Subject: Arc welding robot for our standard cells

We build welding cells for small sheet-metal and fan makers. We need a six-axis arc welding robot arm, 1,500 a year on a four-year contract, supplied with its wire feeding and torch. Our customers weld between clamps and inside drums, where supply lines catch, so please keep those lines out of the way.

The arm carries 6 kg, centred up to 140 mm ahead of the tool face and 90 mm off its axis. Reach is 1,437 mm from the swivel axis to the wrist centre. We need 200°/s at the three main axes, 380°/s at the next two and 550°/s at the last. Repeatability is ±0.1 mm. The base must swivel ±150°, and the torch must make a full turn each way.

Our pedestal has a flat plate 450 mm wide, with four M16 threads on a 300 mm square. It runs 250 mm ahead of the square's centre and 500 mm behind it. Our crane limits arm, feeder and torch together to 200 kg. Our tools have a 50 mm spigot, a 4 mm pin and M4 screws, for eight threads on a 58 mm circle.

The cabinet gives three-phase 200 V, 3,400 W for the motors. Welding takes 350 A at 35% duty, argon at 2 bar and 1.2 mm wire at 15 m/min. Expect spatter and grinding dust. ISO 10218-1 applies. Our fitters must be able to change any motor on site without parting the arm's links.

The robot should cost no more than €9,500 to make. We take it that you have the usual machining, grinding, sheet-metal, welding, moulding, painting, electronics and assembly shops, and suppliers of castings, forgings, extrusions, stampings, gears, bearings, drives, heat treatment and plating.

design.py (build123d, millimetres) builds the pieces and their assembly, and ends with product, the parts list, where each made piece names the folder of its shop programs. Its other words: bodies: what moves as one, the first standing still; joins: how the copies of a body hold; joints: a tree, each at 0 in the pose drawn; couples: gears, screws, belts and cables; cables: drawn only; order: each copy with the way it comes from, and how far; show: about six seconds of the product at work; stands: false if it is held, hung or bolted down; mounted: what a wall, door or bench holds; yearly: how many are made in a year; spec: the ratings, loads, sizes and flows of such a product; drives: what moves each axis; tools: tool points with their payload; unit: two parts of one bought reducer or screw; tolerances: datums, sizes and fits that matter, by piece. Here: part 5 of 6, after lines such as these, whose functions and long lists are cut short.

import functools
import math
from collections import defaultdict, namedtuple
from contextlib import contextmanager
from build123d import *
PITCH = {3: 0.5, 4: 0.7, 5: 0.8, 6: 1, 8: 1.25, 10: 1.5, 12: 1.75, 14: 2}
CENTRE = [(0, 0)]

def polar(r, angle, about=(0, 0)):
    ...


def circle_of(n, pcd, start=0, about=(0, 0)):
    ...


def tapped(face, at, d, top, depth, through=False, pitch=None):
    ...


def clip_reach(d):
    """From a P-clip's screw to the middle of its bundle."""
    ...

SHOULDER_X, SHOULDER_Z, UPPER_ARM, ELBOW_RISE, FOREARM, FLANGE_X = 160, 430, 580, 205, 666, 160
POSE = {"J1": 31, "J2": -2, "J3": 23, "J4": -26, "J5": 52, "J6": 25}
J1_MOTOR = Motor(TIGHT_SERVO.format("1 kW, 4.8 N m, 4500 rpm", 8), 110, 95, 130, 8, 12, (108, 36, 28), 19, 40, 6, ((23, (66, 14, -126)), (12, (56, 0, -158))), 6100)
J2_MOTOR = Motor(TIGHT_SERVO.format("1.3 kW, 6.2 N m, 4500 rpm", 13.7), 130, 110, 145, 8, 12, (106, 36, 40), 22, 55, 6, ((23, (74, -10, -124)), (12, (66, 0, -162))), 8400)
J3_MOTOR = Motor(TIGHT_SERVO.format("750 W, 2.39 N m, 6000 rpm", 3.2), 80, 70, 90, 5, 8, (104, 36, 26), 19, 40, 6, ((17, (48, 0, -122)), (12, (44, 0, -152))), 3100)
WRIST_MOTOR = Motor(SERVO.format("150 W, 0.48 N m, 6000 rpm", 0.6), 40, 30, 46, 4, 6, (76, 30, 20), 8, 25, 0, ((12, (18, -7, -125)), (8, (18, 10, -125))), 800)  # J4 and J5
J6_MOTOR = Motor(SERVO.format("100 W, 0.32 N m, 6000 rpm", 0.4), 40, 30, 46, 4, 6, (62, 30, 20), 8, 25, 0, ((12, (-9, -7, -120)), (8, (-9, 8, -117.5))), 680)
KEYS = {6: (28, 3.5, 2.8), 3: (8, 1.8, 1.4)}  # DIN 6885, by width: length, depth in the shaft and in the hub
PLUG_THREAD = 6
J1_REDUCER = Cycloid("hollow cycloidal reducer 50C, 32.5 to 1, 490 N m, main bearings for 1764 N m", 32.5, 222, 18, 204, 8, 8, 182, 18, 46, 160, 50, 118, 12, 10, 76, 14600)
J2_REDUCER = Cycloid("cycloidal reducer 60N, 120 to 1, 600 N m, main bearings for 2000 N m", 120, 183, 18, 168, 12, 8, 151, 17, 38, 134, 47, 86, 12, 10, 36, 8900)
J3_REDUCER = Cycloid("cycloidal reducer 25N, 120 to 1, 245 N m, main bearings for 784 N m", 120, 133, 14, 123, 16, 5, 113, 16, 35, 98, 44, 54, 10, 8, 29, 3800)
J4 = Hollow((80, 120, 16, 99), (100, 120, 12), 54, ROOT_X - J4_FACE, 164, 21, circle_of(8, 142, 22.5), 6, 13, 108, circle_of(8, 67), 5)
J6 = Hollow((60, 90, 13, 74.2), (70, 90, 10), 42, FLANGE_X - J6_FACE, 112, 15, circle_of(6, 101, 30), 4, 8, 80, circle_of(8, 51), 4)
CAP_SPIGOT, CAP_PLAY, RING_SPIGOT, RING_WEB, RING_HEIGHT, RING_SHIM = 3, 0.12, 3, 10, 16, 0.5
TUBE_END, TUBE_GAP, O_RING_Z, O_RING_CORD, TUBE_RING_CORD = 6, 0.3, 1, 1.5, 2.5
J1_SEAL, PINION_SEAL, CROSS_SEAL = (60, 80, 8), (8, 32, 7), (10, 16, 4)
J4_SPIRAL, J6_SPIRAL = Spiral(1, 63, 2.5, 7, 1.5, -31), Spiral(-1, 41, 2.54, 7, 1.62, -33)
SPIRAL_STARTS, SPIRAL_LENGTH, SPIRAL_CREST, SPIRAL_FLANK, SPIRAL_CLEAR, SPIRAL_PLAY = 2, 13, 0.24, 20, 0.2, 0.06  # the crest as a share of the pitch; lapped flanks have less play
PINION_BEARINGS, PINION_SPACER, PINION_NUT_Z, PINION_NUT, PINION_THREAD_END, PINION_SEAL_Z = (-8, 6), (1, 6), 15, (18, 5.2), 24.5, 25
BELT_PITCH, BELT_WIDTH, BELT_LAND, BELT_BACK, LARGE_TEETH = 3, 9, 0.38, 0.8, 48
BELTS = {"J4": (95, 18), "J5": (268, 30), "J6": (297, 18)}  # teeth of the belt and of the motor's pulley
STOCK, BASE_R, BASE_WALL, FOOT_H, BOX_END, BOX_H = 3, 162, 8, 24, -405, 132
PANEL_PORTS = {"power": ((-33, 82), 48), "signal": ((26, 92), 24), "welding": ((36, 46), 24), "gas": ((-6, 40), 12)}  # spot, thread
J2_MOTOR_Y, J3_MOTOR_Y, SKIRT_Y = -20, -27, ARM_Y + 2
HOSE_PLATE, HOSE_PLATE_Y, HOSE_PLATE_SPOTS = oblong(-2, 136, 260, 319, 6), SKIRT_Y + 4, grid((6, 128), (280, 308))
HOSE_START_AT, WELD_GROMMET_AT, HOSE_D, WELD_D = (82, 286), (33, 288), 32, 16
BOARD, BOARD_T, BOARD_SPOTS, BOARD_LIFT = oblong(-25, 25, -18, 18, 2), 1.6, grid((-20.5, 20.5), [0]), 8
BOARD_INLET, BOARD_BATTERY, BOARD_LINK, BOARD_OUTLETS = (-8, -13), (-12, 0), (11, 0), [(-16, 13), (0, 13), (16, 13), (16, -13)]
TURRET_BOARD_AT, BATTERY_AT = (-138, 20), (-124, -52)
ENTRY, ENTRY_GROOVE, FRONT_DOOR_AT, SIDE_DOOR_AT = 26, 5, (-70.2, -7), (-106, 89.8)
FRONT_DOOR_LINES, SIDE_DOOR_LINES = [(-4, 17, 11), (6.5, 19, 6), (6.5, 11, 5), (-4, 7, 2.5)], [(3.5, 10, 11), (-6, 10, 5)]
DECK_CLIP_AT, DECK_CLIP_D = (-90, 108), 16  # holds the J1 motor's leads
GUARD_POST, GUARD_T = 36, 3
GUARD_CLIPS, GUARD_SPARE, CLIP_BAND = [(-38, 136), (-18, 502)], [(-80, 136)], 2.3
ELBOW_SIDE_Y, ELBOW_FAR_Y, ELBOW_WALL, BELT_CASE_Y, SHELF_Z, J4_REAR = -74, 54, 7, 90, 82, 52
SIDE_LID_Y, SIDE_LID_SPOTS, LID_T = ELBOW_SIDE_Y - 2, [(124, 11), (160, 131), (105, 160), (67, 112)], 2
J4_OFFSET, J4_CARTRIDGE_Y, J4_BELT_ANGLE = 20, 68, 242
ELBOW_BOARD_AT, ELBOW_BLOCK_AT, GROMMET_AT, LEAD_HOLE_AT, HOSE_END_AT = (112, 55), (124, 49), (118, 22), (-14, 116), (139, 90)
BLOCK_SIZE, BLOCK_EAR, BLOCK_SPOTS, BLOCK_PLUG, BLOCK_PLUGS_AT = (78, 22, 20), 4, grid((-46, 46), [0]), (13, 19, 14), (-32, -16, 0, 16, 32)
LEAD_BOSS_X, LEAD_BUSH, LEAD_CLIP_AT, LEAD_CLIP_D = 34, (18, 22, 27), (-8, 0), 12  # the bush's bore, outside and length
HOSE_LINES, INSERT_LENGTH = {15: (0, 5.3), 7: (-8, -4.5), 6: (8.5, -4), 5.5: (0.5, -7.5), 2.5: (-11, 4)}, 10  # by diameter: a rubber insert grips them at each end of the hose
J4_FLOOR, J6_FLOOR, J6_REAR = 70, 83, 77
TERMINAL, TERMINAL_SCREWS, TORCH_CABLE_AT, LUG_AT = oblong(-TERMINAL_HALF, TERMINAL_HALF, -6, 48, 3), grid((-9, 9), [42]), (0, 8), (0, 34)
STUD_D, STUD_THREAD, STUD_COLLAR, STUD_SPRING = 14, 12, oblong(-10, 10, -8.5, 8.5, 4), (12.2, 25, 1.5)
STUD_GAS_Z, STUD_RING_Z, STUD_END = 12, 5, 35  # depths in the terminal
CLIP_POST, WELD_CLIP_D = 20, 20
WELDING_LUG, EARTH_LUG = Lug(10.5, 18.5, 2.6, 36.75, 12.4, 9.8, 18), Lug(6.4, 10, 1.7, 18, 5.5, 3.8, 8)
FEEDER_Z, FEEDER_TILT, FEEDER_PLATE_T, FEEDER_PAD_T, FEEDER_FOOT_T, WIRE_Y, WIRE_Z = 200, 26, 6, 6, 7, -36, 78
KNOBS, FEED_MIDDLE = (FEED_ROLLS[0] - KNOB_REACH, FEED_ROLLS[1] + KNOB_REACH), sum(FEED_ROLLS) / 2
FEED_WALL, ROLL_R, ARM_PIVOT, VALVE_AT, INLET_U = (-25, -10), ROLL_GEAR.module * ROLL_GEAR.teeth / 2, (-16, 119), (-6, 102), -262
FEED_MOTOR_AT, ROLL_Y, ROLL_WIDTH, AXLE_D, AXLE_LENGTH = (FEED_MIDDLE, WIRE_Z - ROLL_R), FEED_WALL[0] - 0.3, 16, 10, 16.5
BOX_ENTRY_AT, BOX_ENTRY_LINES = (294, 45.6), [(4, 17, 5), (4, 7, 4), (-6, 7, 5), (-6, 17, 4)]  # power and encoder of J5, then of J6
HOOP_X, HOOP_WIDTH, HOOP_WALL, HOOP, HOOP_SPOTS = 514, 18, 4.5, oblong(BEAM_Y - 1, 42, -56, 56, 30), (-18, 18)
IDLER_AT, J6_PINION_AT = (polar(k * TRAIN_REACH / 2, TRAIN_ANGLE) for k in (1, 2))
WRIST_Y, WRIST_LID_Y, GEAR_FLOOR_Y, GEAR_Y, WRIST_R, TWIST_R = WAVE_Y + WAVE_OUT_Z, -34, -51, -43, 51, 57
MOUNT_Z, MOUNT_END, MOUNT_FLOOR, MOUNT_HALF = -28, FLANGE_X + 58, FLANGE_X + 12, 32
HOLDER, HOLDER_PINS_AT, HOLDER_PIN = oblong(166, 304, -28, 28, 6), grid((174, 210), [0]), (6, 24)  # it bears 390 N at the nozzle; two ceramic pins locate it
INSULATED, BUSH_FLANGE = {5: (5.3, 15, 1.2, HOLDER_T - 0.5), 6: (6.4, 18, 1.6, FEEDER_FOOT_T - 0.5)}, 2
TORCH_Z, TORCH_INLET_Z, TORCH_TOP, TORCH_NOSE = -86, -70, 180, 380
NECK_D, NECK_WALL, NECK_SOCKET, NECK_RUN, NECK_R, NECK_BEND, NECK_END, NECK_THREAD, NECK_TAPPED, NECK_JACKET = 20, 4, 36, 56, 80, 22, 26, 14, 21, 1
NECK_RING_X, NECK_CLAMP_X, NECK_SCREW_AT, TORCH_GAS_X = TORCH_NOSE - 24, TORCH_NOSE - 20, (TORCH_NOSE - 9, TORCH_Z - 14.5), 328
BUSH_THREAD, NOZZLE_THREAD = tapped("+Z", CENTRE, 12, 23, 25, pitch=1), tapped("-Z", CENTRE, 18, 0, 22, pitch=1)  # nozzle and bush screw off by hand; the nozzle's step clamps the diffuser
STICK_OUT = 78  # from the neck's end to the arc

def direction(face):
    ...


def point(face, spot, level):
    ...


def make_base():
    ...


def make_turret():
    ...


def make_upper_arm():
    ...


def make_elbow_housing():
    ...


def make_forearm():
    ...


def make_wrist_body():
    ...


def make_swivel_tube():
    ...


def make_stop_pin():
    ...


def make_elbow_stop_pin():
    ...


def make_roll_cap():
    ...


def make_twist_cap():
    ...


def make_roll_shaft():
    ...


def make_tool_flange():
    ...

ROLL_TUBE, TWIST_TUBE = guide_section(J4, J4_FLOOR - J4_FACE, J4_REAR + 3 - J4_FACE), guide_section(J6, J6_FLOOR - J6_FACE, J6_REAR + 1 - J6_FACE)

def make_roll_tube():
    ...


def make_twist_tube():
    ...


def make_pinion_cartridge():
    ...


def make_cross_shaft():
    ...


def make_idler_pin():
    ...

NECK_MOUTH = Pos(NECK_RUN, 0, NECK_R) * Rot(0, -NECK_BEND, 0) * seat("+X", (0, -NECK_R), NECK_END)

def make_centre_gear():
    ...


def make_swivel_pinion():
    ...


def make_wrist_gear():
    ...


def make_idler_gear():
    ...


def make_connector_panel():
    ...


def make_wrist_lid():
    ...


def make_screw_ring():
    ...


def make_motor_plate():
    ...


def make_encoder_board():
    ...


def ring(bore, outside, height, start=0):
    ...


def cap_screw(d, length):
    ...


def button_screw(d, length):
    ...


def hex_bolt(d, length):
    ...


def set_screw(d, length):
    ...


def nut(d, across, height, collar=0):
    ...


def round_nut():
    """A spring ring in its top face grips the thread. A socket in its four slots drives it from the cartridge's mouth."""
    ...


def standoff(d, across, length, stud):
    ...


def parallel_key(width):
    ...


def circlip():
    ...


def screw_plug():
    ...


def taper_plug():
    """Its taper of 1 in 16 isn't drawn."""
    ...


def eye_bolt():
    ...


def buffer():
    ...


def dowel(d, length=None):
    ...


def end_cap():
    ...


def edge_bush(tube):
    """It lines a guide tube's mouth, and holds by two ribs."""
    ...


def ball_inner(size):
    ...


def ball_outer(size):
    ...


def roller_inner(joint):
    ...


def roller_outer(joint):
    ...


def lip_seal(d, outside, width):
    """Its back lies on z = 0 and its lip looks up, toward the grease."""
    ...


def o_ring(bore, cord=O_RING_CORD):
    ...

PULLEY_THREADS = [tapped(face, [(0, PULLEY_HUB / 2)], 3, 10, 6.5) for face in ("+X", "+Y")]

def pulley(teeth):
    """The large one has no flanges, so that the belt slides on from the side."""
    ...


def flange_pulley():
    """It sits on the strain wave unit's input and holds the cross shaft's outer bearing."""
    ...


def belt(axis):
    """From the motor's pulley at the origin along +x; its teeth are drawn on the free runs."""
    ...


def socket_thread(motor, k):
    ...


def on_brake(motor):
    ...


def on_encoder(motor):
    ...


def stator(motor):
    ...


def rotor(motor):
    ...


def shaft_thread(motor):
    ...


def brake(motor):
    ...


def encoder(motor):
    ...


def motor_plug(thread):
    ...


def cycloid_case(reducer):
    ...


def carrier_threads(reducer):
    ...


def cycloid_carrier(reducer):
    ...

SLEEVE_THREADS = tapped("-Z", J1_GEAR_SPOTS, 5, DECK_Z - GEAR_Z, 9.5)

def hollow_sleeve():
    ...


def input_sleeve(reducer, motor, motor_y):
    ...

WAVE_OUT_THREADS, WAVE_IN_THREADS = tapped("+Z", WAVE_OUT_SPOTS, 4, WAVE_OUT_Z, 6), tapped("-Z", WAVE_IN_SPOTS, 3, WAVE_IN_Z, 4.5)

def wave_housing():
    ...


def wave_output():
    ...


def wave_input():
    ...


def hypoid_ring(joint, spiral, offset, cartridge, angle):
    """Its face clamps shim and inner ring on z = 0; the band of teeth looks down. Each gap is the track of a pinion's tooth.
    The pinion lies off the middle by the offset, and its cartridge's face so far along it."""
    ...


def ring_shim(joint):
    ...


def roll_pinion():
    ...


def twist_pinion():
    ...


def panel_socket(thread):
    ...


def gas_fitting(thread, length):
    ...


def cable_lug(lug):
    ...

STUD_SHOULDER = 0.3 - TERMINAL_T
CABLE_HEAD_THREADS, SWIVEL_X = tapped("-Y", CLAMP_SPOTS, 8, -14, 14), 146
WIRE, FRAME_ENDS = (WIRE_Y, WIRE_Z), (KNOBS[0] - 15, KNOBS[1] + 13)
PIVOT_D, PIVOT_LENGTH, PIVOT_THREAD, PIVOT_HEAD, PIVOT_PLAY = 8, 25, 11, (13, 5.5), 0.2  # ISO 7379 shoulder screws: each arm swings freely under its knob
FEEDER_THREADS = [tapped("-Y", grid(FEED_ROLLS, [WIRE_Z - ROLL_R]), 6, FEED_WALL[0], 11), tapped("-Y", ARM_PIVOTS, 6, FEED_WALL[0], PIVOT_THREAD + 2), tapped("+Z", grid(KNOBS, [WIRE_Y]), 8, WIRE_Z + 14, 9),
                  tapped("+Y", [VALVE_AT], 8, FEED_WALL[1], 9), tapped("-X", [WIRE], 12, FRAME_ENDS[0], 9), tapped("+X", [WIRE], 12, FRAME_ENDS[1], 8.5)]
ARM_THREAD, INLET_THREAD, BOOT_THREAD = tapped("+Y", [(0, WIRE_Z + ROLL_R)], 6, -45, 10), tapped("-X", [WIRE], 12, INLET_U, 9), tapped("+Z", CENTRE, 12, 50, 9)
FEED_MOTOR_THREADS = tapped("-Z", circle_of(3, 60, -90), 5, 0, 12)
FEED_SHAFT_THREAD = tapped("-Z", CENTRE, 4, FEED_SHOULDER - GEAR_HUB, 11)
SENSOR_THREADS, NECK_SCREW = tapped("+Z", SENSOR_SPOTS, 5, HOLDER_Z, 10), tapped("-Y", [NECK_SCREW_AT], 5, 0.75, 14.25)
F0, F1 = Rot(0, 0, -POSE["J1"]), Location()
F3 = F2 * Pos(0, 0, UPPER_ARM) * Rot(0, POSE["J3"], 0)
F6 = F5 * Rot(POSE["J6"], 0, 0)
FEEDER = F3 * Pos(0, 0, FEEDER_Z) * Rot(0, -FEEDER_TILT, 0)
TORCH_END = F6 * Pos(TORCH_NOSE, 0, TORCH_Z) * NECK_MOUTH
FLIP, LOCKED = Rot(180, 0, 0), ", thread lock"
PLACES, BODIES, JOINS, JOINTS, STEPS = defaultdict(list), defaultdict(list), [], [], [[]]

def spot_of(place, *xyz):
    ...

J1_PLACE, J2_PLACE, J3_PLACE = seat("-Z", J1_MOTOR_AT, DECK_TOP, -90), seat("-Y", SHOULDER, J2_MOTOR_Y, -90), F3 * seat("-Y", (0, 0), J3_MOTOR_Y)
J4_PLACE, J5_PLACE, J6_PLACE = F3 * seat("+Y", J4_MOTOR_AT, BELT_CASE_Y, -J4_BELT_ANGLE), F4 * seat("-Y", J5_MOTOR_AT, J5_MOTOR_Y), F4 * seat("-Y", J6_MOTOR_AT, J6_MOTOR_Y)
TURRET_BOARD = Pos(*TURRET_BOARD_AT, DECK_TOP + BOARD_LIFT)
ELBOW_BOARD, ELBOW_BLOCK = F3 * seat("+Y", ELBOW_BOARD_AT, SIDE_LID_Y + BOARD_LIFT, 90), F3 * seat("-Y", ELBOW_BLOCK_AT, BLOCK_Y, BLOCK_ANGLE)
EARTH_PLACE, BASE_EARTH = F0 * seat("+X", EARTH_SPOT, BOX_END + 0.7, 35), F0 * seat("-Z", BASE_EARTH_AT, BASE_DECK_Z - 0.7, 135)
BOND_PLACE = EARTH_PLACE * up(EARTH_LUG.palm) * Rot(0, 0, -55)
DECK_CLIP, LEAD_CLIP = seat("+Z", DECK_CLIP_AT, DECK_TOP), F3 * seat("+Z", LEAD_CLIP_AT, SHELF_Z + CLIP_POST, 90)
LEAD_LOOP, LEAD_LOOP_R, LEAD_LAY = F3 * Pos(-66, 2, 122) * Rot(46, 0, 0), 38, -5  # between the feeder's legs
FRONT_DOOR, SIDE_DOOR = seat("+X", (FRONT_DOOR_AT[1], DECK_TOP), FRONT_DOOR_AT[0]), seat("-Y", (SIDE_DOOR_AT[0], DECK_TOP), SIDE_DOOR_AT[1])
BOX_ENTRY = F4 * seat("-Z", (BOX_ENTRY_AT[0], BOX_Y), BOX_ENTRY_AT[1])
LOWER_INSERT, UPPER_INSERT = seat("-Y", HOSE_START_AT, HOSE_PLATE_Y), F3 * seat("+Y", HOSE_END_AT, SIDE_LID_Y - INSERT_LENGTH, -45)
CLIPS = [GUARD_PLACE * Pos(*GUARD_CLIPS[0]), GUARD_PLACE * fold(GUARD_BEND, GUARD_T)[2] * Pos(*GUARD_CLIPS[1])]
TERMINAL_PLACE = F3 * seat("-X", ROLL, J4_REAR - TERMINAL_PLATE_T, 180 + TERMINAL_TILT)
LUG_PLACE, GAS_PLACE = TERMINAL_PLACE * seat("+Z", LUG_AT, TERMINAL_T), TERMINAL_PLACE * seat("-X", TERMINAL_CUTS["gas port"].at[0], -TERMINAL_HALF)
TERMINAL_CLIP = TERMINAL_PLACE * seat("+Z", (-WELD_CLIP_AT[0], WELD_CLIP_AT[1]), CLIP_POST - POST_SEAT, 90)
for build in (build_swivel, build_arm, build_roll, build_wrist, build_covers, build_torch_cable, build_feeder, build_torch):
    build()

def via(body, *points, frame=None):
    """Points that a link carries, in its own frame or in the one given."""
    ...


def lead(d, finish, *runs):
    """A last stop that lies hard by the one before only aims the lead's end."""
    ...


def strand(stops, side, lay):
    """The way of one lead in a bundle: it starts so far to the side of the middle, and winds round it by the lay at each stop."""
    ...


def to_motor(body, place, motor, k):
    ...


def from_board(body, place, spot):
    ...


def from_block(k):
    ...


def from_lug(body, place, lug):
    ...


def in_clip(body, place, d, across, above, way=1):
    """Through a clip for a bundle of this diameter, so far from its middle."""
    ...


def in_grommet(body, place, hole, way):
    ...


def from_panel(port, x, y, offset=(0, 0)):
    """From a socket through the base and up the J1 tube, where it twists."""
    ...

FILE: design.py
def lay_lower_harness():
    turret = lambda *points: via("turret", *points)
    hose_mouth = lambda d: via("turret", *[(*HOSE_LINES[d], z) for z in (-8, INSERT_LENGTH)], frame=LOWER_INSERT)
    front = lambda k, way: in_grommet("turret", FRONT_DOOR, FRONT_DOOR_LINES[k], way)
    side = lambda k, across: in_grommet("turret", SIDE_DOOR, SIDE_DOOR_LINES[k], -1) + in_clip("turret", DECK_CLIP, DECK_CLIP_D, across, 0)
    board = lambda spot: from_board("turret", TURRET_BOARD, spot)
    u, v = PANEL_PORTS["power"][0]
    lead(4, EARTH, from_lug("base", EARTH_PLACE, EARTH_LUG), via("base", (BOX_END + 16, -22, 51), (BOX_END + 36, -22, 58), (BOX_END + 22, u + 9, v - 16), (BOX_END + 15, u + 9, v - 16)))
    lead(4, EARTH, from_lug("base", BOND_PLACE, EARTH_LUG), via("base", (BOX_END + 18, -22, 25), (BOX_END + 60, -40, 22), (-170, -66, 40), (-90, -70, 104), (-54, -54, 117)), from_lug("base", BASE_EARTH, EARTH_LUG)[::-1])
    lead(11, POWER, from_panel("power", -17, -4, (-9, 8)), turret((-26, -7, 262), (-46, -10, 271)), front(0, -1), turret((-94, -1, 270), (-102, 24, 267), (-102.5, 60, 264)), side(0, 2.5),
         turret((-96, 166, 278), (-58, 246, 318), (-8, 254, 368)), to_motor("turret", J1_PLACE, J1_MOTOR, 0))
    lead(11, POWER, from_panel("power", 2, 6, (9, 8)), turret((10, 6, 274), (40, 6, 296), (90, 8, 298), (130, 30, 292), (144, 66, 284), (149, 97, 293)), to_motor("turret", J2_PLACE, J2_MOTOR, 0))
    lead(15, POWER, from_panel("power", -5, -15, (-3, -7)), turret((-1, -17, 272), (19, -22, 298), (50, -34, 303), (76, -58, 294)), hose_mouth(15))
    lead(6, SIGNAL, from_panel("signal", -15, 9, (-5, 3)), turret((-24, 7, 263), (-46, 1, 273)), front(1, -1), turret((-96, -2, 282), (-126, 2, 291)), board(BOARD_INLET)[::-1])
    lead(7, SIGNAL, from_panel("signal", -3, 18, (5, 3)), turret((12, 18, 264), (54, -10, 279), (73, -50, 281)), hose_mouth(7))
    lead(5.5, SIGNAL, from_panel("signal", 9, 18, (0, -5)), turret((24, 18, 260), (66, -4, 266), (81, -50, 276)), hose_mouth(5.5))
    lead(6, GAS, from_panel("gas", 17, 8), turret((28, 8, 266), (72, -4, 276), (90, -48, 281)), hose_mouth(6))
    lead(5, SIGNAL, board(BOARD_OUTLETS[1]), turret((-130, 46, 284), (-115, 68, 269)), side(1, -5.5), turret((-98, 160, 296), (-48, 222, 356), (-12, 222, 402)), to_motor("turret", J1_PLACE, J1_MOTOR, 1))
    lead(5, SIGNAL, board(BOARD_OUTLETS[2]), turret((-114, 30, 285), (-96, 16, 279), (-86, 4, 266)), front(2, 1), turret((-50, 8, 268), (-30, 16, 282), (0, 20, 294), (88, 20, 288), (120, 38, 283), (138, 96, 274), (158, 132, 298)),
         to_motor("turret", J2_PLACE, J2_MOTOR, 1))
    for pole, finish in ((-1, RED), (1, BLACK)):
        cell = [(BATTERY_AT[0] - out, BATTERY_AT[1] + 2 * pole, 272) for out in (13, 17)]
        lead(1.5, finish, turret(*cell, (pole - 158, -22, 276), (pole - 156, 10, 283)), board((BOARD_BATTERY[0] + pole, BOARD_BATTERY[1]))[::-1])
    lead(2.5, RED, board(BOARD_LINK), turret((-116, -4, 277), (-98, -12, 263)), front(3, 1), turret((-58, -16, 264), (-44, -24, 268), (0, -38, 290), (50, -58, 292)), hose_mouth(2.5))


def lay_upper_harness():
    """Every line on the elbow's lid has a service loop: the lid lifts 90 with all of them plugged, and lays the plug block open."""
    elbow, feeder = (lambda *points: via("elbow", *points)), (lambda *points: via("elbow", *points, frame=FEEDER))
    hose_mouth = lambda d: via("elbow", *[(*HOSE_LINES[d], z) for z in (0, INSERT_LENGTH + 4)], frame=UPPER_INSERT)
    board = lambda spot: from_board("elbow", ELBOW_BOARD, spot)
    lead_hole = lambda k: elbow(*[(x, *([LEAD_HOLE_AT] + circle_of(6, 11.6, 30, LEAD_HOLE_AT))[k]) for x in (LEAD_BOSS_X + LEAD_BUSH[2], LEAD_BOSS_X + 12, LEAD_BOSS_X - 3)])
    for d, finish in ((15, POWER), (7, SIGNAL)):  # the trunks' jackets end behind the hose, and their cores run on in braid
        lead(d, finish, hose_mouth(d))
    lead(9, POWER, hose_mouth(15), elbow((142, -50, 88), (110, 16, 62), (120, 29, 29), (100, 9, -12), (70, -16, 4), (69, -12, 42)),
         via("elbow", *[(0, BLOCK_SIZE[1] / 2 - inward, BLOCK_SIZE[2] / 2) for inward in (0, 0.1)], frame=ELBOW_BLOCK))
    lead(4, SIGNAL, hose_mouth(7), elbow((128, -52, 100), (125, -31, 94), (121, -33, 68)), board(BOARD_INLET)[::-1])
    lead(2.5, RED, hose_mouth(2.5), elbow((123, -56, 69), (115, -49, 58)), board(BOARD_LINK)[::-1])
    grommet_way = lambda u: elbow(*[(GROMMET_AT[0] + u, y, GROMMET_AT[1]) for y in (ELBOW_FAR_Y - ELBOW_WALL, ELBOW_FAR_Y + 4)])
    lead(8, POWER, from_block(0), elbow((106, -38, 13), (88, -43, -18), (66, -14, -23), (69, 8, -1), (83, 14, 12)), grommet_way(-3), elbow((108, 84, 9)), to_motor("elbow", J3_PLACE, J3_MOTOR, 0))
    lead(5, SIGNAL, board(BOARD_OUTLETS[3]), elbow((122, -30, 31), (101, -18, -8), (84, -3, -21), (64, 18, 9), (81, 18, 33)), grommet_way(4.5), elbow((109, 111, 8)), to_motor("elbow", J3_PLACE, J3_MOTOR, 1))
    lead(5, POWER, from_block(1), elbow((114, -46, 4), (99, -40, -9), (74, -31, 4)), to_motor("elbow", J4_PLACE, WRIST_MOTOR, 0))
    lead(4, SIGNAL, board(BOARD_OUTLETS[2]), elbow((102, -39, 25), (91, -24, -1), (71, -35, -4), (69, -47, 43)), to_motor("elbow", J4_PLACE, WRIST_MOTOR, 1))
    # The wrist's four leads share a braided sleeve. From their clip they lie in a loop under the feeder and pass the lined J4 tube to the motor box.
    # J4's 190 degrees so spread over 560, which is 340 degrees a metre in cable made for 360.
    bundle = in_clip("elbow", LEAD_CLIP, LEAD_CLIP_D, 0, 0) + elbow((-44, -20, 100)) + via("elbow", *[(*polar(LEAD_LOOP_R, 270 - 45 * k), 0) for k in range(5)], frame=LEAD_LOOP)
    bundle += elbow((-30, 25, 157), (20, 6, 182), (J4_REAR, -6, ELBOW_RISE - 14), (130, 5, ELBOW_RISE - 14)) + via("forearm", (205, 13, -1), (245, 21, 4), (274, 29, 12))
    wrist_leads = [  # start, place in the lead hole, radius and angle in the bundle, way in the motor box
        (from_block(3) + elbow((108, -49, 45), (75, -29, 70), (78, -26, 85)), 3, (2.6, 120), [(292, 26.5, 62), (271, 18, 66.5), (257.5, 1.5, 54), (251, -21, 55), (249, -30.5, 75.5), (250.5, -16, 92.5), (251.5, 6, 91), (264, 27, 85.5)]),
        (board(BOARD_OUTLETS[1]) + elbow((102, -24, 31), (83, 7, 26), (81, 10, 83), (80, -5, 110)), 0, (3.8, 30), [(305.5, 40.5, 75.5), (285, 43, 95.5), (269, 35.5, 84), (277, 30, 66.5)]),
        (from_block(4) + elbow((121, -45, 57), (86, -27, 56), (77, -21, 83), (73, -16, 101)), 5, (2.6, 300), [(269, 42.5, 68), (256.5, 43, 67), (247, 38.5, 68.5), (242, 29.5, 73), (246, 18, 78.5)]),
        (board(BOARD_OUTLETS[0]) + elbow((113, -33, 68), (86, -11, 28), (65, -31, 65), (71, -28, 76)), 4, (3.8, 210), [(275.5, 33.5, 64), (259.5, 39.5, 62), (245, 30.5, 58.5), (246.5, 12.5, 61), (259.5, 7.5, 64.5)])]
    for k, (start, hole, side, run) in enumerate(wrist_leads):
        place, motor = (J5_PLACE, WRIST_MOTOR) if k < 2 else (J6_PLACE, J6_MOTOR)
        lead(BOX_ENTRY_LINES[k][2], (POWER, SIGNAL)[k % 2], start, lead_hole(hole), strand(bundle, Vector(*spot_of(F3, 0, *polar(*side))) - F3.position, LEAD_LAY),
             in_grommet("forearm", BOX_ENTRY, BOX_ENTRY_LINES[k], -0.5), via("forearm", *run), to_motor("forearm", place * Rot(0, 0, 180), motor, k % 2))
    lead(LEAD_CLIP_D, BLACK, bundle)
    motor_end = lambda u, z: feeder(*[(FEED_MIDDLE + u, y, FEED_MOTOR_AT[1] + z) for y in (118, 114)])
    lead(6, BLACK, from_block(2), elbow((103, -47, 40), (73, -33, 43), (75, -10, 60), (82, -6, 73)), lead_hole(6), elbow((10, 12, 111), (23, 58, 128)),
         feeder((-6, 91, -28), (-22, 128, 9), (-61, 141, 43)), motor_end(0, -6))
    lead(5.5, SIGNAL, hose_mouth(5.5), elbow((130, -35, 81), (121, -22, 67), (89, 17, 84), (85, 14, 96)), lead_hole(1), elbow((14, 9, 122), (31, 57, 147)),
         feeder((-1, 98, -19), (-25, 128, 22), (-64, 137, 58)), motor_end(0, 6))
    lead(3, BLACK, feeder((-48, 60, 77), (-42, 60, 82), (-16, 56, 99), (VALVE_AT[0], 42, VALVE_AT[1]), (VALVE_AT[0], 38, VALVE_AT[1])))
    lead(6, BLACK, feeder((-42.5, 70, 60), (-36, 70, 60), (10, 8, 49), (17, -62, 36), (27, -70, 12), (57, -48, -1), (77, -36, 32), (77, -36, 34)))
    lead(6, GAS, hose_mouth(6), elbow((142, -26, 111), (139, 18, 103), (104, 20, 66), (89, -14, 74), (84, -20, 106)), lead_hole(2), elbow((10, 9, 138), (31, 35, 159)),
         feeder((30, 41, -37), (18, 41, 21), (0, 9, 49), (VALVE_AT[0], 1, 86), (VALVE_AT[0], 1, 90)))
    lead(6, GAS, feeder((8, 1, VALVE_AT[1]), (12, 1, VALVE_AT[1]), (55, 14, 93), (65, 83, 44)), elbow((35, 88, 188), (32, 52, 186)), via("elbow", (0, 0, 20), (0, 0, 16), frame=GAS_PLACE))


def lay_dress():
    """What runs outside: hose, welding cable, torch cable and wire conduits. The five lines in the hose are drawn only up to its ends."""
    at = lambda body, *points: via(body, *points, frame=F1)
    clipped = lambda d, z: [stop for clip in CLIPS for stop in via("upper arm", *[(-clip_reach(d), y, z) for y in (-8, 8)], frame=clip)]
    hose, weld = clipped(HOSE_D, -HOSE_D / 2 - CLIP_BAND), clipped(WELD_D, GUARD_T + WELD_D / 2 + CLIP_BAND)
    lead(HOSE_D, BLACK, at("turret", (HOSE_START_AT[0], HOSE_PLATE_Y - 10, HOSE_START_AT[1]), (HOSE_START_AT[0], -124, HOSE_START_AT[1]), (94, -186, 304), (118, -222, 358)),
         at("upper arm", (128, -214, 420), (114, -194, 484)), hose[:2], via("upper arm", (-53, -185, 190), (-44, -185, 410)), hose[2:], at("upper arm", (118, -208, 985)),
         at("elbow", (176, -212, 1022), (252, -190, 1034)), via("elbow", *[(HOSE_END_AT[0], y, HOSE_END_AT[1]) for y in (-112, SIDE_LID_Y - 10)]))
    # The welding cable hangs free for 400 over J2 and for 610 over J3. Beyond -160 degrees of J3 the upper arm's back edge would lay the upper loop forward, so J3's range ends there.
    lead(WELD_D, BLACK, from_panel("welding", 12, -7), at("turret", (20, -24, 274), (WELD_GROMMET_AT[0], -70, WELD_GROMMET_AT[1]), (WELD_GROMMET_AT[0], -110, WELD_GROMMET_AT[1]), (58, -194, 294), (100, -245, 356)),
         at("upper arm", (98, -234, 455)), weld[:2], via("upper arm", (-42, -219, 420)), weld[2:], at("upper arm", (106, -263, 1027)), at("elbow", (142, -310, 1128), (189, -309, 1189), (245, -192, 1240)),
         via("elbow", (14, -155, 258)), in_clip("elbow", TERMINAL_CLIP, WELD_CLIP_D, 0, 0)[:1], from_lug("elbow", LUG_PLACE, WELDING_LUG)[::-1])
    # The torch cable is cut 775 long between its fittings, which lie 738 apart when the wrist is straight. The surplus bows out beside the forearm and feeds J5.
    sleeved = via("forearm", (388, 67, 21), (450, 45, 20), (HOOP_X, 8, 9), (570, -2, 8), (600, -2, 8)) + via("wrist", (62, 0, 0), (J6_REAR - 3, 0, 0))
    lead(18, BLACK, via("elbow", *[(*TORCH_CABLE_AT, -z) for z in (30, 48)], frame=TERMINAL_PLACE), via("forearm", (205, -6, -6), (245, 3, -13), (290, 27, -14), (335, 56, 3)), sleeved,
         via("wrist", (SWIVEL_X - 20, 0, 0), (SWIVEL_X, 0, 0)))
    lead(46, "#b9bbbd rubber", sleeved)
    lead(14, "#d8dadc rubber", via("tool", (MOUNT_END + 6, 0, -3), (MOUNT_END + 12, 0, -3), (268, 0, -20), (306, 0, -27), (324, 0, -44), (TORCH_GAS_X, 0, -53)))
    wire = lambda *us: via("elbow", *[(u, *WIRE) for u in us], frame=FEEDER)
    arch = Edge.make_spline([p for _, p in wire(139, 160)] + [Vector(*p) for p in CONDUIT_ARCH])
    drop = lambda y: via("wrist", (-10, 70 + y, -22)) + via("tool", (62, 52 + y, -52), (120, 18 + y, -68), (TORCH_TOP - 32, y, TORCH_INLET_Z), (TORCH_TOP - 22 * (not y), y, TORCH_INLET_Z))
    lead(12, RED, [("elbow", arch @ (k / 10)) for k in range(11)], drop(0))
    turns = [arch.location_at(k / (4 * WRAP_TURNS), x_dir=(0, 1, 0)) * Pos(*polar(6, 90 * k)) for k in range(4 * WRAP_TURNS + 1)]
    lead(6, BLACK, [("elbow", turn.position) for turn in turns], drop(15))  # the torch's control lead, wound round the conduit
    lead(15, BLACK, wire(INLET_U - 56, INLET_U - 66), at("elbow", *[(x, WIRE_Y, z) for x, z in SUPPLY_CONDUIT[:2]]))
    lead(12, RED, *[at(body, (x, WIRE_Y, z)) for body, (x, z) in zip(["elbow"] * 2 + ["upper arm", "turret"] + ["base"] * 4, SUPPLY_CONDUIT[1:])])
    neck = [(-NECK_SOCKET, 0, 0), *[(NECK_RUN + x, 0, z) for x, z in (polar(NECK_R, k * NECK_BEND / 2 - 90, (0, NECK_R)) for k in range(3))]]
    lead(3.2, "bright steel", via("tool", *neck[:1], (NECK_RUN - 5, 0, 0), *neck[1:], frame=F6 * Pos(TORCH_NOSE, 0, TORCH_Z)), via("tool", (0, 0, -20), (0, 0, 32), frame=TORCH_END))  # the wire's liner
    lead(1.2, "copper", wire(INLET_U - 56, 139))
    lead(1.2, "copper", via("tool", (0, 0, 32), (0, 0, STICK_OUT), frame=TORCH_END))


POWER, SIGNAL, EARTH, GAS, RED, BLACK = "#d9701e rubber", "#2f8a4a rubber", "#a9bf2f rubber", "#3b74c4 plastic", "#b3222f plastic", "black rubber"
CONDUIT_ARCH, WRAP_TURNS = [(440, -28, 1293), (550, -10, 1297), (670, 15, 1272), (768, 40, 1211), (818, 55, 1139), (832, 62, 1085)], 28
SUPPLY_CONDUIT = [(-165, 1236), (-203, 1205), (-210, 1195), (-256, 1010), (-270, 591), (-297, 244), (-326, 60), (-375, 9), (-420, 6)]  # x, z: from the feeder down towards the wire drum
for lay in (lay_lower_harness, lay_upper_harness, lay_dress):
    lay()

# ---------------------------------------------------------------- parts list
WHITE, DARK = "#e4e3d8", "#1d1f22"
MADE = {
    ("cast iron", DARK + " paint"): ["Base", "Turret"],
    ("aluminium A356", WHITE + " paint"): ["Upper arm", "Elbow housing", "Forearm", "Wrist body"],  # sent out to be heat treated to T6 before milling
    ("PC-ABS V0", WHITE + " plastic"): ["Forearm cover", "Belt cover", "Turret hood"],
    ("PA6-GF30", WHITE + " plastic"): ["Cable hoop"],
    ("aluminium 6061-T6", WHITE + " paint"): ["Roll cap", "Twist cap", "Pinion cartridge"],
    ("aluminium 6061-T6", "aluminium"): ["Roll tube", "Twist tube"],
    ("aluminium 6061-T6", "#16181c paint"): ["Torch mount"],
    ("alloy steel 42CrMo4", "bright steel"): ["Swivel tube", "Roll shaft", "Tool flange", "Cross shaft", "Idler pin"],
    # The gears are hobbed to size last, at 30 HRC, and sent out to be gas nitrided to 600 HV. With no quench they keep their size, so their teeth aren't ground
    ("alloy steel 42CrMo4", "grey steel"): ["Centre gear", "Swivel pinion", "Wrist gear", "Idler gear"],
    ("structural steel S355", "zinc steel"): ["Stop pin", "Elbow stop pin", "Torch holder"],
    ("steel DC01", WHITE + " paint"): ["Elbow lid", "Tail lid", "Motor box lid", "Wrist lid"],
    ("mild steel S235", WHITE + " paint"): ["Cable guard"],
    ("steel DC01", DARK + " paint"): ["Connector panel", "Hose plate", "Left feeder leg", "Right feeder leg"],
    ("mild steel S235", DARK + " paint"): ["Feeder plate"],
    ("mild steel S235", "zinc steel"): ["Motor plate"],
    ("wear steel 450 HB", "bright steel"): ["Screw ring"],
    ("phenolic laminate", "#3f7d5c plastic"): ["Feeder pad", "Torch insulator"],
    ("phenolic laminate", "#24201e plastic"): ["Terminal plate"],
    ("silicone", "#a9824f rubber"): ["Terminal boot"],
    ("brass C360", "brass"): ["Welding terminal", "Tip body"],
    ("copper", "copper"): ["Neck"],
    ("copper", "nickel"): ["Nozzle"],
    ("FR4", "green plastic"): ["Encoder board"],
}
PIECES = {name: {"folder": name.lower().replace(" ", "_"), "material": material, "finish": finish} for (material, finish), names in MADE.items() for name in names}


def male(d, pitch, length, start=0):
    return [{"male": True, "d": d, "pitch": pitch, "from": [0, 0, start], "to": [0, 0, start - length]}]


def female(*holes):
    return [{"male": False, "d": t.d, "pitch": t.pitch, "from": list(point(t.face, spot, t.top)), "to": list(point(t.face, spot, t.top) - direction(t.face) * t.depth)} for t in holes for spot in t.at]


def buy(sold_as, material, *parts):
    """A bought unit. Each part is (name, finish, grams) or (name, finish, grams, threads)."""
    for name, finish, grams, *threads in parts:
        PIECES[name] = {"bought": sold_as, "material": material, "finish": finish, "grams": round(grams, 1), **({"threads": threads[0]} if any(threads) else {})}

def list_bought():
    standards = {"Cap screw": ("ISO4762", "blackened steel"), "Button screw": ("ISO7380", "zinc steel"), "Hexagon bolt": ("ISO4017", "zinc steel"), "Set screw": ("ISO4026", "blackened steel"),
                 "Washer": ("ISO7089", "zinc steel"), "Lock nut": ("ISO7040", "zinc steel"), "Thin nut": ("ISO4035", "zinc steel")}
    for name in PLACES:
        kind, _, size = name.removesuffix(LOCKED).rpartition(" ")
        if kind in standards:
            PIECES[name] = {"bought": f"{standards[kind][0]} {size}", "finish": standards[kind][1]}
        elif kind == "O-ring":
            PIECES[name] = {"bought": f"ORING {size}x{TUBE_RING_CORD if float(size) + 4.5 in (J4.bore, J6.bore) else O_RING_CORD}"}
        elif kind == "Cable clip":
            buy(f"rubber-lined steel P-clip for {size} mm, M5", "zinc steel", (name, "zinc steel", int(size) / 2))
        elif name.startswith("Bearing 6"):
            PIECES[name] = {"bought": "BEARING " + name.split()[1]}
    for name, size in (("Clinch nut", "CLINCH M4"), ("Clinch standoff", "STANDOFF M3x10"), ("Dowel pin", "ISO2338 4x10"), ("Dowel pin 6", "ISO2338 6x16"), ("Dowel pin 8", "ISO2338 8x20")):
        PIECES[name] = {"bought": size}
    for name, motor, finish in (("J1", J1_MOTOR, "black paint"), ("J2", J2_MOTOR, "black paint"), ("J3", J3_MOTOR, "aluminium"), ("Wrist", WRIST_MOTOR, "aluminium"), ("J6", J6_MOTOR, "aluminium")):
        brake_threads, encoder_threads = (female(*[socket_thread(motor, k) for k in which(motor)]) for which in (on_brake, on_encoder))
        buy(motor.name, "steel", (f"{name} stator", finish, 0.55 * motor.grams), (f"{name} rotor", "bright steel", 0.22 * motor.grams, female(shaft_thread(motor)) * bool(motor.key)),
            (f"{name} brake", finish, 0.17 * motor.grams, brake_threads), (f"{name} encoder", finish if name == "J3" else "black plastic", 0.06 * motor.grams, encoder_threads))
    for axis, reducer in (("J1", J1_REDUCER), ("J2", J2_REDUCER), ("J3", J3_REDUCER)):
        buy(reducer.name, "alloy steel", (f"{axis} reducer case", "grey steel", 0.42 * reducer.grams), (f"{axis} reducer carrier", "bright steel", 0.52 * reducer.grams, female(carrier_threads(reducer))),
            (f"{axis} reducer input", "ground steel", 0.06 * reducer.grams, female(SLEEVE_THREADS) * (axis == "J1")))
    buy("hollow strain wave reducer with crossed roller output, size 20, 50 to 1, 25 N m", "alloy steel", ("Strain wave housing", "grey steel", 938),
        ("Strain wave output", "bright steel", 276, female(WAVE_OUT_THREADS)), ("Strain wave input", "bright steel", 120, female(WAVE_IN_THREADS)))
    for name, joint, spiral, kilonewtons, grams, torque in (("Roll", J4, J4_SPIRAL, 42.1, 700, 40), ("Twist", J6, J6_SPIRAL, 24.3, 300, 16)):
        buy("crossed roller bearing {} x {} x {}, split outer ring, {} kN".format(*joint.bearing[:3], kilonewtons), "bearing steel",
            (f"{name} bearing outer ring", "ground steel", 0.575 * grams), (f"{name} bearing inner ring", "ground steel", 0.425 * grams))
        buy(f"hypoid reducer set {joint.ring_d}, lapped ring gear and pinion, {spiral.teeth / SPIRAL_STARTS} to 1, {torque} N m lasting, {2 * torque} N m at starts and stops", "hardened alloy steel",
            (f"{name} ring gear", "ground steel", grams), (f"{name} pinion", "ground steel", torque + 15, male(10, 0.75, 11, PINION_THREAD_END)))
        buy(f"shim ring {joint.bearing[0]} x {round(joint.bearing[3]) - 4} x {RING_SHIM}, steel, in steps of 0.02", "steel", (f"{name} shim", "bright steel", grams / 80))
    for name, size, grams in (("Swivel", J1_SEAL, 30), ("Roll", J4.seal, 70), ("Twist", J6.seal, 42), ("Pinion", PINION_SEAL, 11), ("Cross shaft", CROSS_SEAL, 1.5)):
        buy("rotary shaft seal {} x {} x {}, type A, nbr".format(*size), "rubber", (f"{name} seal", "black rubber", grams))
    for axis, (teeth, _) in BELTS.items():
        buy(f"timing belt 3GT, round-tooth 3 mm, 9 wide, endless, {BELT_PITCH * teeth} long, {teeth} teeth", "rubber", (f"{axis} belt", "black rubber", 0.06 * teeth))
    for teeth, grams in ((BELTS["J4"][1], 9), (BELTS["J5"][1], 22), (LARGE_TEETH, 53)):
        buy(f"timing pulley 3GT, {teeth} teeth, 9 mm belt, short hub, bore 8", "aluminium 6061", (f"Pulley {teeth}", "aluminium", grams, female(*PULLEY_THREADS)))
    buy("timing pulley 3GT, 48 teeth, 9 mm belt, flange mount for a size 20 hollow unit", "aluminium 6061", ("Flange pulley", "aluminium", 34))
    for kind, thread, rating in (("Motor", 23, "6 poles, 630 V 28 A"), ("Motor", 17, "4 poles of 630 V 20 A and 2 for the brake"), ("Motor", 12, "M-coded, 6 poles, 630 V 8 A"),
                                 ("Encoder", 12, "A-coded, 8 poles, 30 V 2 A"), ("Encoder", 8, "A-coded, 6 poles, 30 V 1.5 A")):
        buy(f"keyed {kind.lower()} plug M{thread}, {rating}", "zinc", (f"{kind} plug M{thread}", "nickel", 0.14 * thread**2, male(thread, 1, PLUG_THREAD)))
    for name, rating in (("power", "keyed panel socket M48, 500 V, 8 poles of 32 A and 30 of 16 A"), ("signal", "keyed panel socket M24, 26 poles, 60 V 3 A"), ("welding", "welding current panel socket M24, 350 A"), ("gas", "bulkhead push-in fitting M12 for 6 mm gas hose")):
        thread = PANEL_PORTS[name][1]
        buy(rating, "brass", (f"{name.capitalize()} socket", "nickel", 0.12 * thread**2, male(thread, 1.5, 12)))
        buy(f"panel lock nut M{thread}x1.5", "brass", (f"Panel nut M{thread}", "nickel", 0.6 * thread, female(tapped("+Z", CENTRE, thread, 5, 5, pitch=1.5))))
    for width, (length, *_) in KEYS.items():
        buy(f"parallel key DIN6885 A {width} x {width} x {length}, steel C45", "steel C45", (f"Key {width}", "bright steel", 0.0075 * width**2 * length))
    for d, (_, outside, thickness, _) in INSULATED.items():
        buy(f"insulating shoulder bush for M{d}, flange {outside + 2} x {BUSH_FLANGE}, glass-epoxy laminate", "FR4", (f"Insulating bush M{d}", "#b5ad6a plastic", 0.2 * d))
        buy(f"large washer ISO 7093 M{d}, {outside} x {thickness}", "steel", (f"Large washer M{d}", "zinc steel", 0.0054 * outside**2 * thickness))
    buy("zirconia dowel pin {} x {}, ground to m6".format(*HOLDER_PIN), "ceramic", ("Ceramic pin", "white plastic", 4.1))
    for name, tube, grams in (("Edge bush", TWIST_TUBE, 3), ("Roll edge bush", ROLL_TUBE, 4.5)):
        buy(f"ribbed push-in edge bush for a {2 * tube[0][0]:g} mm bore", "PA6", (name, "black plastic", grams))
    buy("angular contact ball bearing 7200 B, 10 x 30 x 9, 7 kN, 3.35 kN static", "bearing steel", ("Bearing 7200 outer ring", "ground steel", 20), ("Bearing 7200 inner ring", "ground steel", 10))
    buy("ground spacer ring 10 x 15 x 5, in steps of 0.01", "steel", ("Bearing spacer", "ground steel", 3.8))
    buy("all-metal self-locking bearing nut M10x0.75 with friction ring, 18 wide, 5.2 thick", "steel", ("Round nut", "blackened steel", 5.5, female(tapped("+Z", CENTRE, 10, PINION_NUT[1], PINION_NUT[1], pitch=0.75))))
    buy("domed sealing end cap 32 x 7, rubber-covered steel", "steel", ("End cap", "light grey plastic", 11))
    buy("spacer ring 8 x 10.5 x 2", "steel", ("Spacer ring", "bright steel", 0.6))
    buy("shaft circlip DIN 471 8 x 0.8, groove 7.6 x 0.9", "spring steel", ("Circlip", "blackened spring steel", 0.2))
    buy("shaft end washer for M6, 25 x 4", "steel C45", ("End washer", "blackened steel", 14))
    buy("screw plug DIN908 M10x1, steel, hexagon socket 5", "mild steel S235", ("Grease plug", "zinc steel", 7.3, male(10, 1, 8)))
    buy("flat sealing ring DIN 7603 10 x 14 x 1, copper, for M10", "copper, annealed", ("Sealing ring", "copper", 0.6))
    buy("taper screw plug DIN906 M10x1, steel, hexagon socket 5", "mild steel S235", ("Outlet plug", "blackened steel", 3.9, male(10, 1, 8)))
    buy("eye bolt DIN580 M12, 340 kg, steel C15E, zinc-plated", "forged steel C15E", ("Eye bolt", "zinc steel", 163, male(12, 1.75, 20.5)))
    buy("urethane buffer sleeve 16 x 24 x 13, 95 Shore A", "rubber", ("Stop buffer", "black rubber", 4))
    buy("male-female hexagon standoff M3 x 8 + 6, 5.5 across flats, brass", "brass", ("Board standoff", "brass", 1.8, male(3, 0.5, 6) + female(tapped("+Z", CENTRE, 3, BOARD_LIFT, 6))))
    buy(f"male-female hexagon standoff M5 x {GUARD_POST} + 8, 10 across flats, steel", "steel", ("Guard post", "zinc steel", 24, male(5, 0.8, 8) + female(tapped("+Z", CENTRE, 5, GUARD_POST, 10))))
    buy(f"male-female hexagon standoff M5 x {CLIP_POST} + 8, 8 across flats, brass", "brass", ("Lead post", "nickel", 9, male(5, 0.8, 8) + female(tapped("+Z", CENTRE, 5, CLIP_POST, 10))))
    buy(f"hexagon standoff M5 x {CLIP_POST}, female-female, 8 across flats, brass", "brass", ("Clip post", "nickel", 6.8, female(tapped("+Z", CENTRE, 5, CLIP_POST, CLIP_POST))))
    buy("rubber grommet for a 25 mm hole, 25 x 19, 2 mm panel", "rubber", ("Welding cable grommet", "black rubber", 3))
    buy("rubber grommet for a 22 mm hole, 22 x 17, 7 mm wall", "rubber", ("Motor lead grommet", "black rubber", 3))
    buy("flanged end fitting for 32 mm corrugated hose", "PA6", ("Hose end", "black plastic", 22))
    buy("split five-hole cable grommet for a 28 mm bore", "rubber", ("Hose grommet", "black rubber", 5))
    for name, lines in (("Front hood", FRONT_DOOR_LINES), ("Side hood", SIDE_DOOR_LINES), ("Motor box", BOX_ENTRY_LINES)):
        buy(f"split cable entry grommet {ENTRY} x {ENTRY}, {len(lines)} holes", "rubber", (f"{name} grommet", "black rubber", 7))
    buy("rubber sleeve grommet for a 22 mm hole, 18 bore, 27 long", "rubber", ("Lead bush", "black rubber", 5))
    buy("harness plug block, five keyed plugs of 6 poles at 5.7 mm pitch, 600 V 23 A, with steel-bushed ears", "PA6", ("Plug block", "light grey plastic", 76))
    buy("lithium encoder battery 3.6 V 2.4 Ah, in a case with lead and plug", "ABS", ("Encoder battery", "black plastic", 28))
    buy("all-plastic push-in fitting M8x1 for 6 mm gas hose", "PPSU", ("Gas fitting", "black plastic", 2.5, male(8, 1, 6)))
    buy("bare ring terminal 50 mm2, M10", "copper, tinned", ("Welding lug", "tin", 16.5))
    buy("bare ring terminal 6 mm2, M6", "copper, tinned", ("Earth lug", "tin", 2.1))
    buy("conical spring washer DIN 6796 M10, 23 x 2.5", "spring steel", ("Conical washer", "blackened steel", 6.4))  # drawn pressed flat
    buy("disc spring 25 x 12.2 x 1.5, series A of DIN 2093, pressed flat", "spring steel", ("Disc spring", "blackened steel", 4.4))  # 2.05 high when free
    buy("toothed lock washer DIN 6798 A M6, 11 x 0.7", "spring steel", ("Toothed washer", "zinc steel", 0.3))  # it bites through the panel's coat; its teeth aren't drawn
    buy("torch cable end stud M12 with oblong collar, 350 A, with gas bore", "brass", ("Torch cable stud", "brass", 100, male(STUD_THREAD, PITCH[STUD_THREAD], STUD_END + STUD_SHOULDER, STUD_SHOULDER)))
    buy("insulated torch cable head with endless rotary joint for 350 A and gas", "brass", ("Torch cable head", "black plastic", 190, female(CABLE_HEAD_THREADS)), ("Torch cable swivel", "brass", 85))
    stub = male(12, 1.75, 8)
    buy("four-roll wire drive plate", "aluminium", ("Feeder frame", "#9a9c8e paint", 1150, female(*FEEDER_THREADS)))
    buy("wire feed gear motor 24 V 65 W, 270 rpm, 2.2 N m, with encoder and terminals for valve and torch", "steel",
        ("Feeder motor", "black paint", 1665, female(FEED_MOTOR_THREADS)), ("Feeder shaft", "bright steel", 35, female(FEED_SHAFT_THREAD)))
    buy("geared feed roll 37 for 1.2 mm wire, module 1, 37 teeth, hardened, bushed bore 10", "steel", ("Feed roll", "bright steel", 115))
    buy("drive gear of the wire drive, module 1, 22 teeth, hardened, bore 10 with keyway", "steel", ("Feed pinion", "bright steel", 17))
    buy("feed roll axle 10, hardened and ground, M6", "steel", ("Roll axle", "bright steel", 15, male(6, 1, 8)))
    buy("large washer ISO 7093 M4, 12 x 1", "steel", ("Large washer M4", "zinc steel", 0.8))
    for name, hand in (("Front", "right"), ("Rear", "left")):
        buy(f"{hand} pressure arm of the wire drive", "aluminium", (f"{name} pressure arm", "#c9cbbd paint", 150, female(ARM_THREAD)))
    buy("shoulder screw 8 x 25, M6, ISO 7379, 12.9", "alloy steel 12.9", ("Shoulder screw" + LOCKED, "blackened steel", 17, male(6, 1, PIVOT_THREAD)))
    buy("sprung pressure adjuster M8 of the wire drive", "steel", ("Pressure knob", "black plastic", 45, male(8, 1.25, 12, -37)))
    buy("three-roll wire straightener M12", "aluminium", ("Wire straightener", "#9a9c8e paint", 380, female(INLET_THREAD) + [stub[0] | {"from": [FRAME_ENDS[0], *WIRE], "to": [FRAME_ENDS[0] + 8, *WIRE]}]))
    buy("quick coupling M12 for a wire conduit", "brass", ("Wire inlet", "#d2a22c plastic", 90, stub))
    buy("wire outlet guide M12", "brass", ("Wire outlet", "brass", 150, stub + female(BOOT_THREAD)))
    buy("wire conduit end M12 with boot and control plug", "PA6", ("Conduit boot", "black plastic", 60, stub))
    buy("gas solenoid valve 24 V 5 W for 6 mm hose", "brass", ("Gas valve", "black plastic", 140, male(8, 1.25, 8)))
    buy("air-cooled pull-feed welding torch, 350 A, 24 V 40 W feed motor, keyed brass clamp for the neck, with shock sensor", "PA6-GF30", ("Torch body", "#23262c plastic", 1400, female(NECK_SCREW)), ("Shock sensor", "aluminium", 250, female(SENSOR_THREADS)))
    buy("contact tip M6 for 1.2 mm wire", "copper", ("Contact tip", "copper", 10, male(6, 1, 6)))
    buy("nozzle insulator M12x1 to M18x1 for a 350 A torch, silicone-bonded mica, 500 C", "mica", ("Nozzle bush", "#24201e plastic", 8, female(BUSH_THREAD._replace(depth=BUSH_THREAD.top)) + male(NOZZLE_THREAD.d, NOZZLE_THREAD.pitch, 18, BUSH_THREAD.top)))
    buy("ceramic gas diffuser for a 350 A torch", "ceramic", ("Gas diffuser", "white plastic", 2.5))
    buy("silicone-coated glass sleeving 20 x 1, 250 C, 4 kV", "silicone", ("Neck sleeve", "#2a2830 rubber", 10))
    for name in ("J4 belt", "J5 belt", "J6 belt", "Circlip", "Welding cable grommet", "Motor lead grommet"):
        PIECES[name]["flexible"] = True


list_bought()
PIECES["Tip body"]["threads"] = male(NECK_THREAD, PITCH[NECK_THREAD], NECK_THREAD, -4) + male(BUSH_THREAD.d, BUSH_THREAD.pitch, 20, 26)
PIECES["Nozzle"]["threads"] = female(NOZZLE_THREAD)
PIECES["Neck"]["threads"] = [{"male": False, "d": NECK_THREAD, "pitch": PITCH[NECK_THREAD], "from": spot_of(NECK_MOUTH), "to": spot_of(NECK_MOUTH, 0, 0, -NECK_TAPPED)}]


def placed(name, piece):
    return [place * piece for place in PLACES[name]]


if __name__ == "__main__":
    assembly = Compound(children=[
        *placed("Base", make_base()),  # Base
        *placed("Swivel tube", make_swivel_tube()),  # Swivel tube
        *placed("Turret", make_turret()),  # Turret
        *placed("Swivel seal", lip_seal(*J1_SEAL)),  # Swivel seal
        *placed("J1 reducer case", cycloid_case(J1_REDUCER)),  # J1 reducer case
        *placed("J1 reducer carrier", cycloid_carrier(J1_REDUCER)),  # J1 reducer carrier
        *placed("J1 reducer input", hollow_sleeve()),  # J1 reducer input
        *placed("Centre gear", make_centre_gear()),  # Centre gear
        *placed("Cap screw M5x16, thread lock", cap_screw(5, 16)),  # Cap screw M5x16, thread lock
        *placed("Cap screw M8x35", cap_screw(8, 35)),  # Cap screw M8x35
        *placed("Stop pin", make_stop_pin()),  # Stop pin
        *placed("Elbow stop pin", make_elbow_stop_pin()),  # Elbow stop pin
        *placed("Stop buffer", buffer()),  # Stop buffer
        *placed("Dowel pin 8", dowel(8)),  # Dowel pin 8
        *placed("Cap screw M10x35", cap_screw(10, 35)),  # Cap screw M10x35
        *placed("J1 stator", stator(J1_MOTOR)),  # J1 stator
        *placed("J1 rotor", rotor(J1_MOTOR)),  # J1 rotor
        *placed("J1 brake", brake(J1_MOTOR)),  # J1 brake
        *placed("J1 encoder", encoder(J1_MOTOR)),  # J1 encoder
        *placed("Key 6", parallel_key(6)),  # Key 6
        *placed("Swivel pinion", make_swivel_pinion()),  # Swivel pinion
        *placed("End washer", ring(6.4, 25, 4)),  # End washer
        *placed("Cap screw M6x16, thread lock", cap_screw(6, 16)),  # Cap screw M6x16, thread lock
        *placed("Cap screw M8x25", cap_screw(8, 25)),  # Cap screw M8x25
        *placed("Motor plug M23", motor_plug(23)),  # Motor plug M23
        *placed("Motor plug M17", motor_plug(17)),  # Motor plug M17
        *placed("Motor plug M12", motor_plug(12)),  # Motor plug M12
        *placed("Encoder plug M12", motor_plug(12)),  # Encoder plug M12
        *placed("Sealing ring", ring(10.2, 14, 1)),  # Sealing ring
        *placed("Grease plug", screw_plug()),  # Grease plug
        *placed("Outlet plug", taper_plug()),  # Outlet plug
        *placed("Eye bolt", eye_bolt()),  # Eye bolt
        *placed("Upper arm", make_upper_arm()),  # Upper arm
        *placed("J2 reducer case", cycloid_case(J2_REDUCER)),  # J2 reducer case
        *placed("J2 reducer carrier", cycloid_carrier(J2_REDUCER)),  # J2 reducer carrier
        *placed("J2 reducer input", input_sleeve(J2_REDUCER, J2_MOTOR, J2_MOTOR_Y)),  # J2 reducer input
        *placed("Cap screw M8x30", cap_screw(8, 30)),  # Cap screw M8x30
        *placed("J3 reducer case", cycloid_case(J3_REDUCER)),  # J3 reducer case
        *placed("J3 reducer carrier", cycloid_carrier(J3_REDUCER)),  # J3 reducer carrier
        *placed("J3 reducer input", input_sleeve(J3_REDUCER, J3_MOTOR, J3_MOTOR_Y)),  # J3 reducer input
        *placed("Cap screw M5x25", cap_screw(5, 25)),  # Cap screw M5x25
        *placed("Cap screw M10x30", cap_screw(10, 30)),  # Cap screw M10x30
        *placed("Elbow housing", make_elbow_housing()),  # Elbow housing
        *placed("Screw ring", make_screw_ring()),  # Screw ring
        *placed("J2 stator", stator(J2_MOTOR)),  # J2 stator
        *placed("J2 rotor", rotor(J2_MOTOR)),  # J2 rotor
        *placed("J2 brake", brake(J2_MOTOR)),  # J2 brake
        *placed("J2 encoder", encoder(J2_MOTOR)),  # J2 encoder
        *placed("J3 stator", stator(J3_MOTOR)),  # J3 stator
        *placed("J3 rotor", rotor(J3_MOTOR)),  # J3 rotor
        *placed("J3 brake", brake(J3_MOTOR)),  # J3 brake
        *placed("J3 encoder", encoder(J3_MOTOR)),  # J3 encoder
        *placed("Cap screw M5x20", cap_screw(5, 20)),  # Cap screw M5x20
        *placed("Roll tube", make_roll_tube()),  # Roll tube
        *placed("Roll edge bush", edge_bush(ROLL_TUBE)),  # Roll edge bush
        *placed("O-ring 49.5", o_ring(49.5, TUBE_RING_CORD)),  # O-ring 49.5
        *placed("Roll cap", make_roll_cap()),  # Roll cap
        *placed("Roll seal", lip_seal(*J4.seal)),  # Roll seal
        *placed("O-ring 119.5", o_ring(119.5)),  # O-ring 119.5
        *placed("Roll shaft", make_roll_shaft()),  # Roll shaft
        *placed("Roll bearing inner ring", roller_inner(J4)),  # Roll bearing inner ring
        *placed("Roll bearing outer ring", roller_outer(J4)),  # Roll bearing outer ring
        *placed("Roll shim", ring_shim(J4)),  # Roll shim
        *placed("Roll ring gear", hypoid_ring(J4, J4_SPIRAL, J4_OFFSET, J4_CARTRIDGE_Y, POSE["J4"])),  # Roll ring gear
        *placed("Cap screw M5x20, thread lock", cap_screw(5, 20)),  # Cap screw M5x20, thread lock
        *placed("Cap screw M6x25", cap_screw(6, 25)),  # Cap screw M6x25
        *placed("Pinion cartridge", make_pinion_cartridge()),  # Pinion cartridge
        *placed("Bearing 7200 inner ring", ball_inner("7200")),  # Bearing 7200 inner ring
        *placed("Bearing 7200 outer ring", ball_outer("7200")),  # Bearing 7200 outer ring
        *placed("Bearing spacer", ring(10.05, 15, PINION_SPACER[1] - PINION_SPACER[0])),  # Bearing spacer
        *placed("Roll pinion", roll_pinion()),  # Roll pinion
        *placed("Round nut", round_nut()),  # Round nut
        *placed("Pinion seal", lip_seal(*PINION_SEAL)),  # Pinion seal
        *placed("Pulley 48", pulley(LARGE_TEETH)),  # Pulley 48
        *placed("Set screw M3x5, thread lock", set_screw(3, 5)),  # Set screw M3x5, thread lock
        *placed("Wrist stator", stator(WRIST_MOTOR)),  # Wrist stator
        *placed("Wrist rotor", rotor(WRIST_MOTOR)),  # Wrist rotor
        *placed("Wrist brake", brake(WRIST_MOTOR)),  # Wrist brake
        *placed("Wrist encoder", encoder(WRIST_MOTOR)),  # Wrist encoder
        *placed("Encoder plug M8", motor_plug(8)),  # Encoder plug M8
        *placed("Motor plate", make_motor_plate()),  # Motor plate
        *placed("Cap screw M4x10, thread lock", cap_screw(4, 10)),  # Cap screw M4x10, thread lock
        *placed("Pulley 18", pulley(BELTS["J4"][1])),  # Pulley 18
        *placed("Pulley 30", pulley(BELTS["J5"][1])),  # Pulley 30
        *placed("Washer M4", ring(4.3, 9, 0.8)),  # Washer M4
        *placed("Cap screw M4x12, thread lock", cap_screw(4, 12)),  # Cap screw M4x12, thread lock
        *placed("J4 belt", belt("J4")),  # J4 belt
        *placed("Dowel pin 6", dowel(6)),  # Dowel pin 6
        *placed("Forearm", make_forearm()),  # Forearm
        *placed("Strain wave housing", wave_housing()),  # Strain wave housing
        *placed("Strain wave output", wave_output()),  # Strain wave output
        *placed("Strain wave input", wave_input()),  # Strain wave input
        *placed("Cap screw M3x16", cap_screw(3, 16)),  # Cap screw M3x16
        *placed("Wrist body", make_wrist_body()),  # Wrist body
        *placed("Cross shaft seal", lip_seal(*CROSS_SEAL)),  # Cross shaft seal
        *placed("Twist tube", make_twist_tube()),  # Twist tube
        *placed("O-ring 37.5", o_ring(37.5, TUBE_RING_CORD)),  # O-ring 37.5
        *placed("Twist cap", make_twist_cap()),  # Twist cap
        *placed("Twist seal", lip_seal(*J6.seal)),  # Twist seal
        *placed("O-ring 89.5", o_ring(89.5)),  # O-ring 89.5
        *placed("Tool flange", make_tool_flange()),  # Tool flange
        *placed("Twist bearing inner ring", roller_inner(J6)),  # Twist bearing inner ring
        *placed("Twist bearing outer ring", roller_outer(J6)),  # Twist bearing outer ring
        *placed("Twist shim", ring_shim(J6)),  # Twist shim
        *placed("Twist ring gear", hypoid_ring(J6, J6_SPIRAL, -J6_PINION_AT[1], -WRIST_Y, POSE["J6"])),  # Twist ring gear
        *placed("Cap screw M4x20, thread lock", cap_screw(4, 20)),  # Cap screw M4x20, thread lock
        *placed("Cap screw M4x16", cap_screw(4, 16)),  # Cap screw M4x16
        *placed("Edge bush", edge_bush(TWIST_TUBE)),  # Edge bush
        *placed("Twist pinion", twist_pinion()),  # Twist pinion
        *placed("Key 3", parallel_key(3)),  # Key 3
        *placed("Wrist gear", make_wrist_gear()),  # Wrist gear
        *placed("End cap", end_cap()),  # End cap
        *placed("Idler pin", make_idler_pin()),  # Idler pin
        *placed("Flange pulley", flange_pulley()),  # Flange pulley
        *placed("Cap screw M3x8, thread lock", cap_screw(3, 8)),  # Cap screw M3x8, thread lock
        *placed("Cross shaft", make_cross_shaft()),  # Cross shaft
        *placed("Bearing 6800 inner ring", ball_inner("6800")),  # Bearing 6800 inner ring
        *placed("Bearing 6800 outer ring", ball_outer("6800")),  # Bearing 6800 outer ring
        *placed("Bearing 688 inner ring", ball_inner("688")),  # Bearing 688 inner ring
        *placed("Bearing 688 outer ring", ball_outer("688")),  # Bearing 688 outer ring
        *placed("Spacer ring", ring(8.05, 10.5, 2)),  # Spacer ring
        *placed("Idler gear", make_idler_gear()),  # Idler gear
        *placed("Circlip", circlip()),  # Circlip
        *placed("Wrist lid", make_wrist_lid()),  # Wrist lid
        *placed("Button screw M3x8", button_screw(3, 8)),  # Button screw M3x8
        *placed("J5 belt", belt("J5")),  # J5 belt
        *placed("J6 stator", stator(J6_MOTOR)),  # J6 stator
        *placed("J6 rotor", rotor(J6_MOTOR)),  # J6 rotor
        *placed("J6 brake", brake(J6_MOTOR)),  # J6 brake
        *placed("J6 encoder", encoder(J6_MOTOR)),  # J6 encoder
        *placed("J6 belt", belt("J6")),  # J6 belt
        *placed("Connector panel", make_connector_panel()),  # Connector panel
        *placed("Power socket", panel_socket(48)),  # Power socket
        *placed("Panel nut M48", nut(48, 54, 5)),  # Panel nut M48
        *placed("Signal socket", panel_socket(24)),  # Signal socket
        *placed("Panel nut M24", nut(24, 29, 5)),  # Panel nut M24
        *placed("Welding socket", panel_socket(24)),  # Welding socket
        *placed("Gas socket", gas_fitting(12, 18)),  # Gas socket
        *placed("Panel nut M12", nut(12, 17, 5)),  # Panel nut M12
        *placed("Hexagon bolt M6x16", hex_bolt(6, 16)),  # Hexagon bolt M6x16
        *placed("Toothed washer", ring(6.4, 11, 0.7)),  # Toothed washer
        *placed("Earth lug", cable_lug(EARTH_LUG)),  # Earth lug
        *placed("Lock nut M6", nut(6, 10, 5.2, 1.8)),  # Lock nut M6
        *placed("Button screw M5x12", button_screw(5, 12)),  # Button screw M5x12
        *placed("Set screw M6x8, thread lock", set_screw(6, 8)),  # Set screw M6x8, thread lock
        *placed("Board standoff", standoff(3, 5.5, BOARD_LIFT, 6)),  # Board standoff
        *placed("Encoder board", make_encoder_board()),  # Encoder board
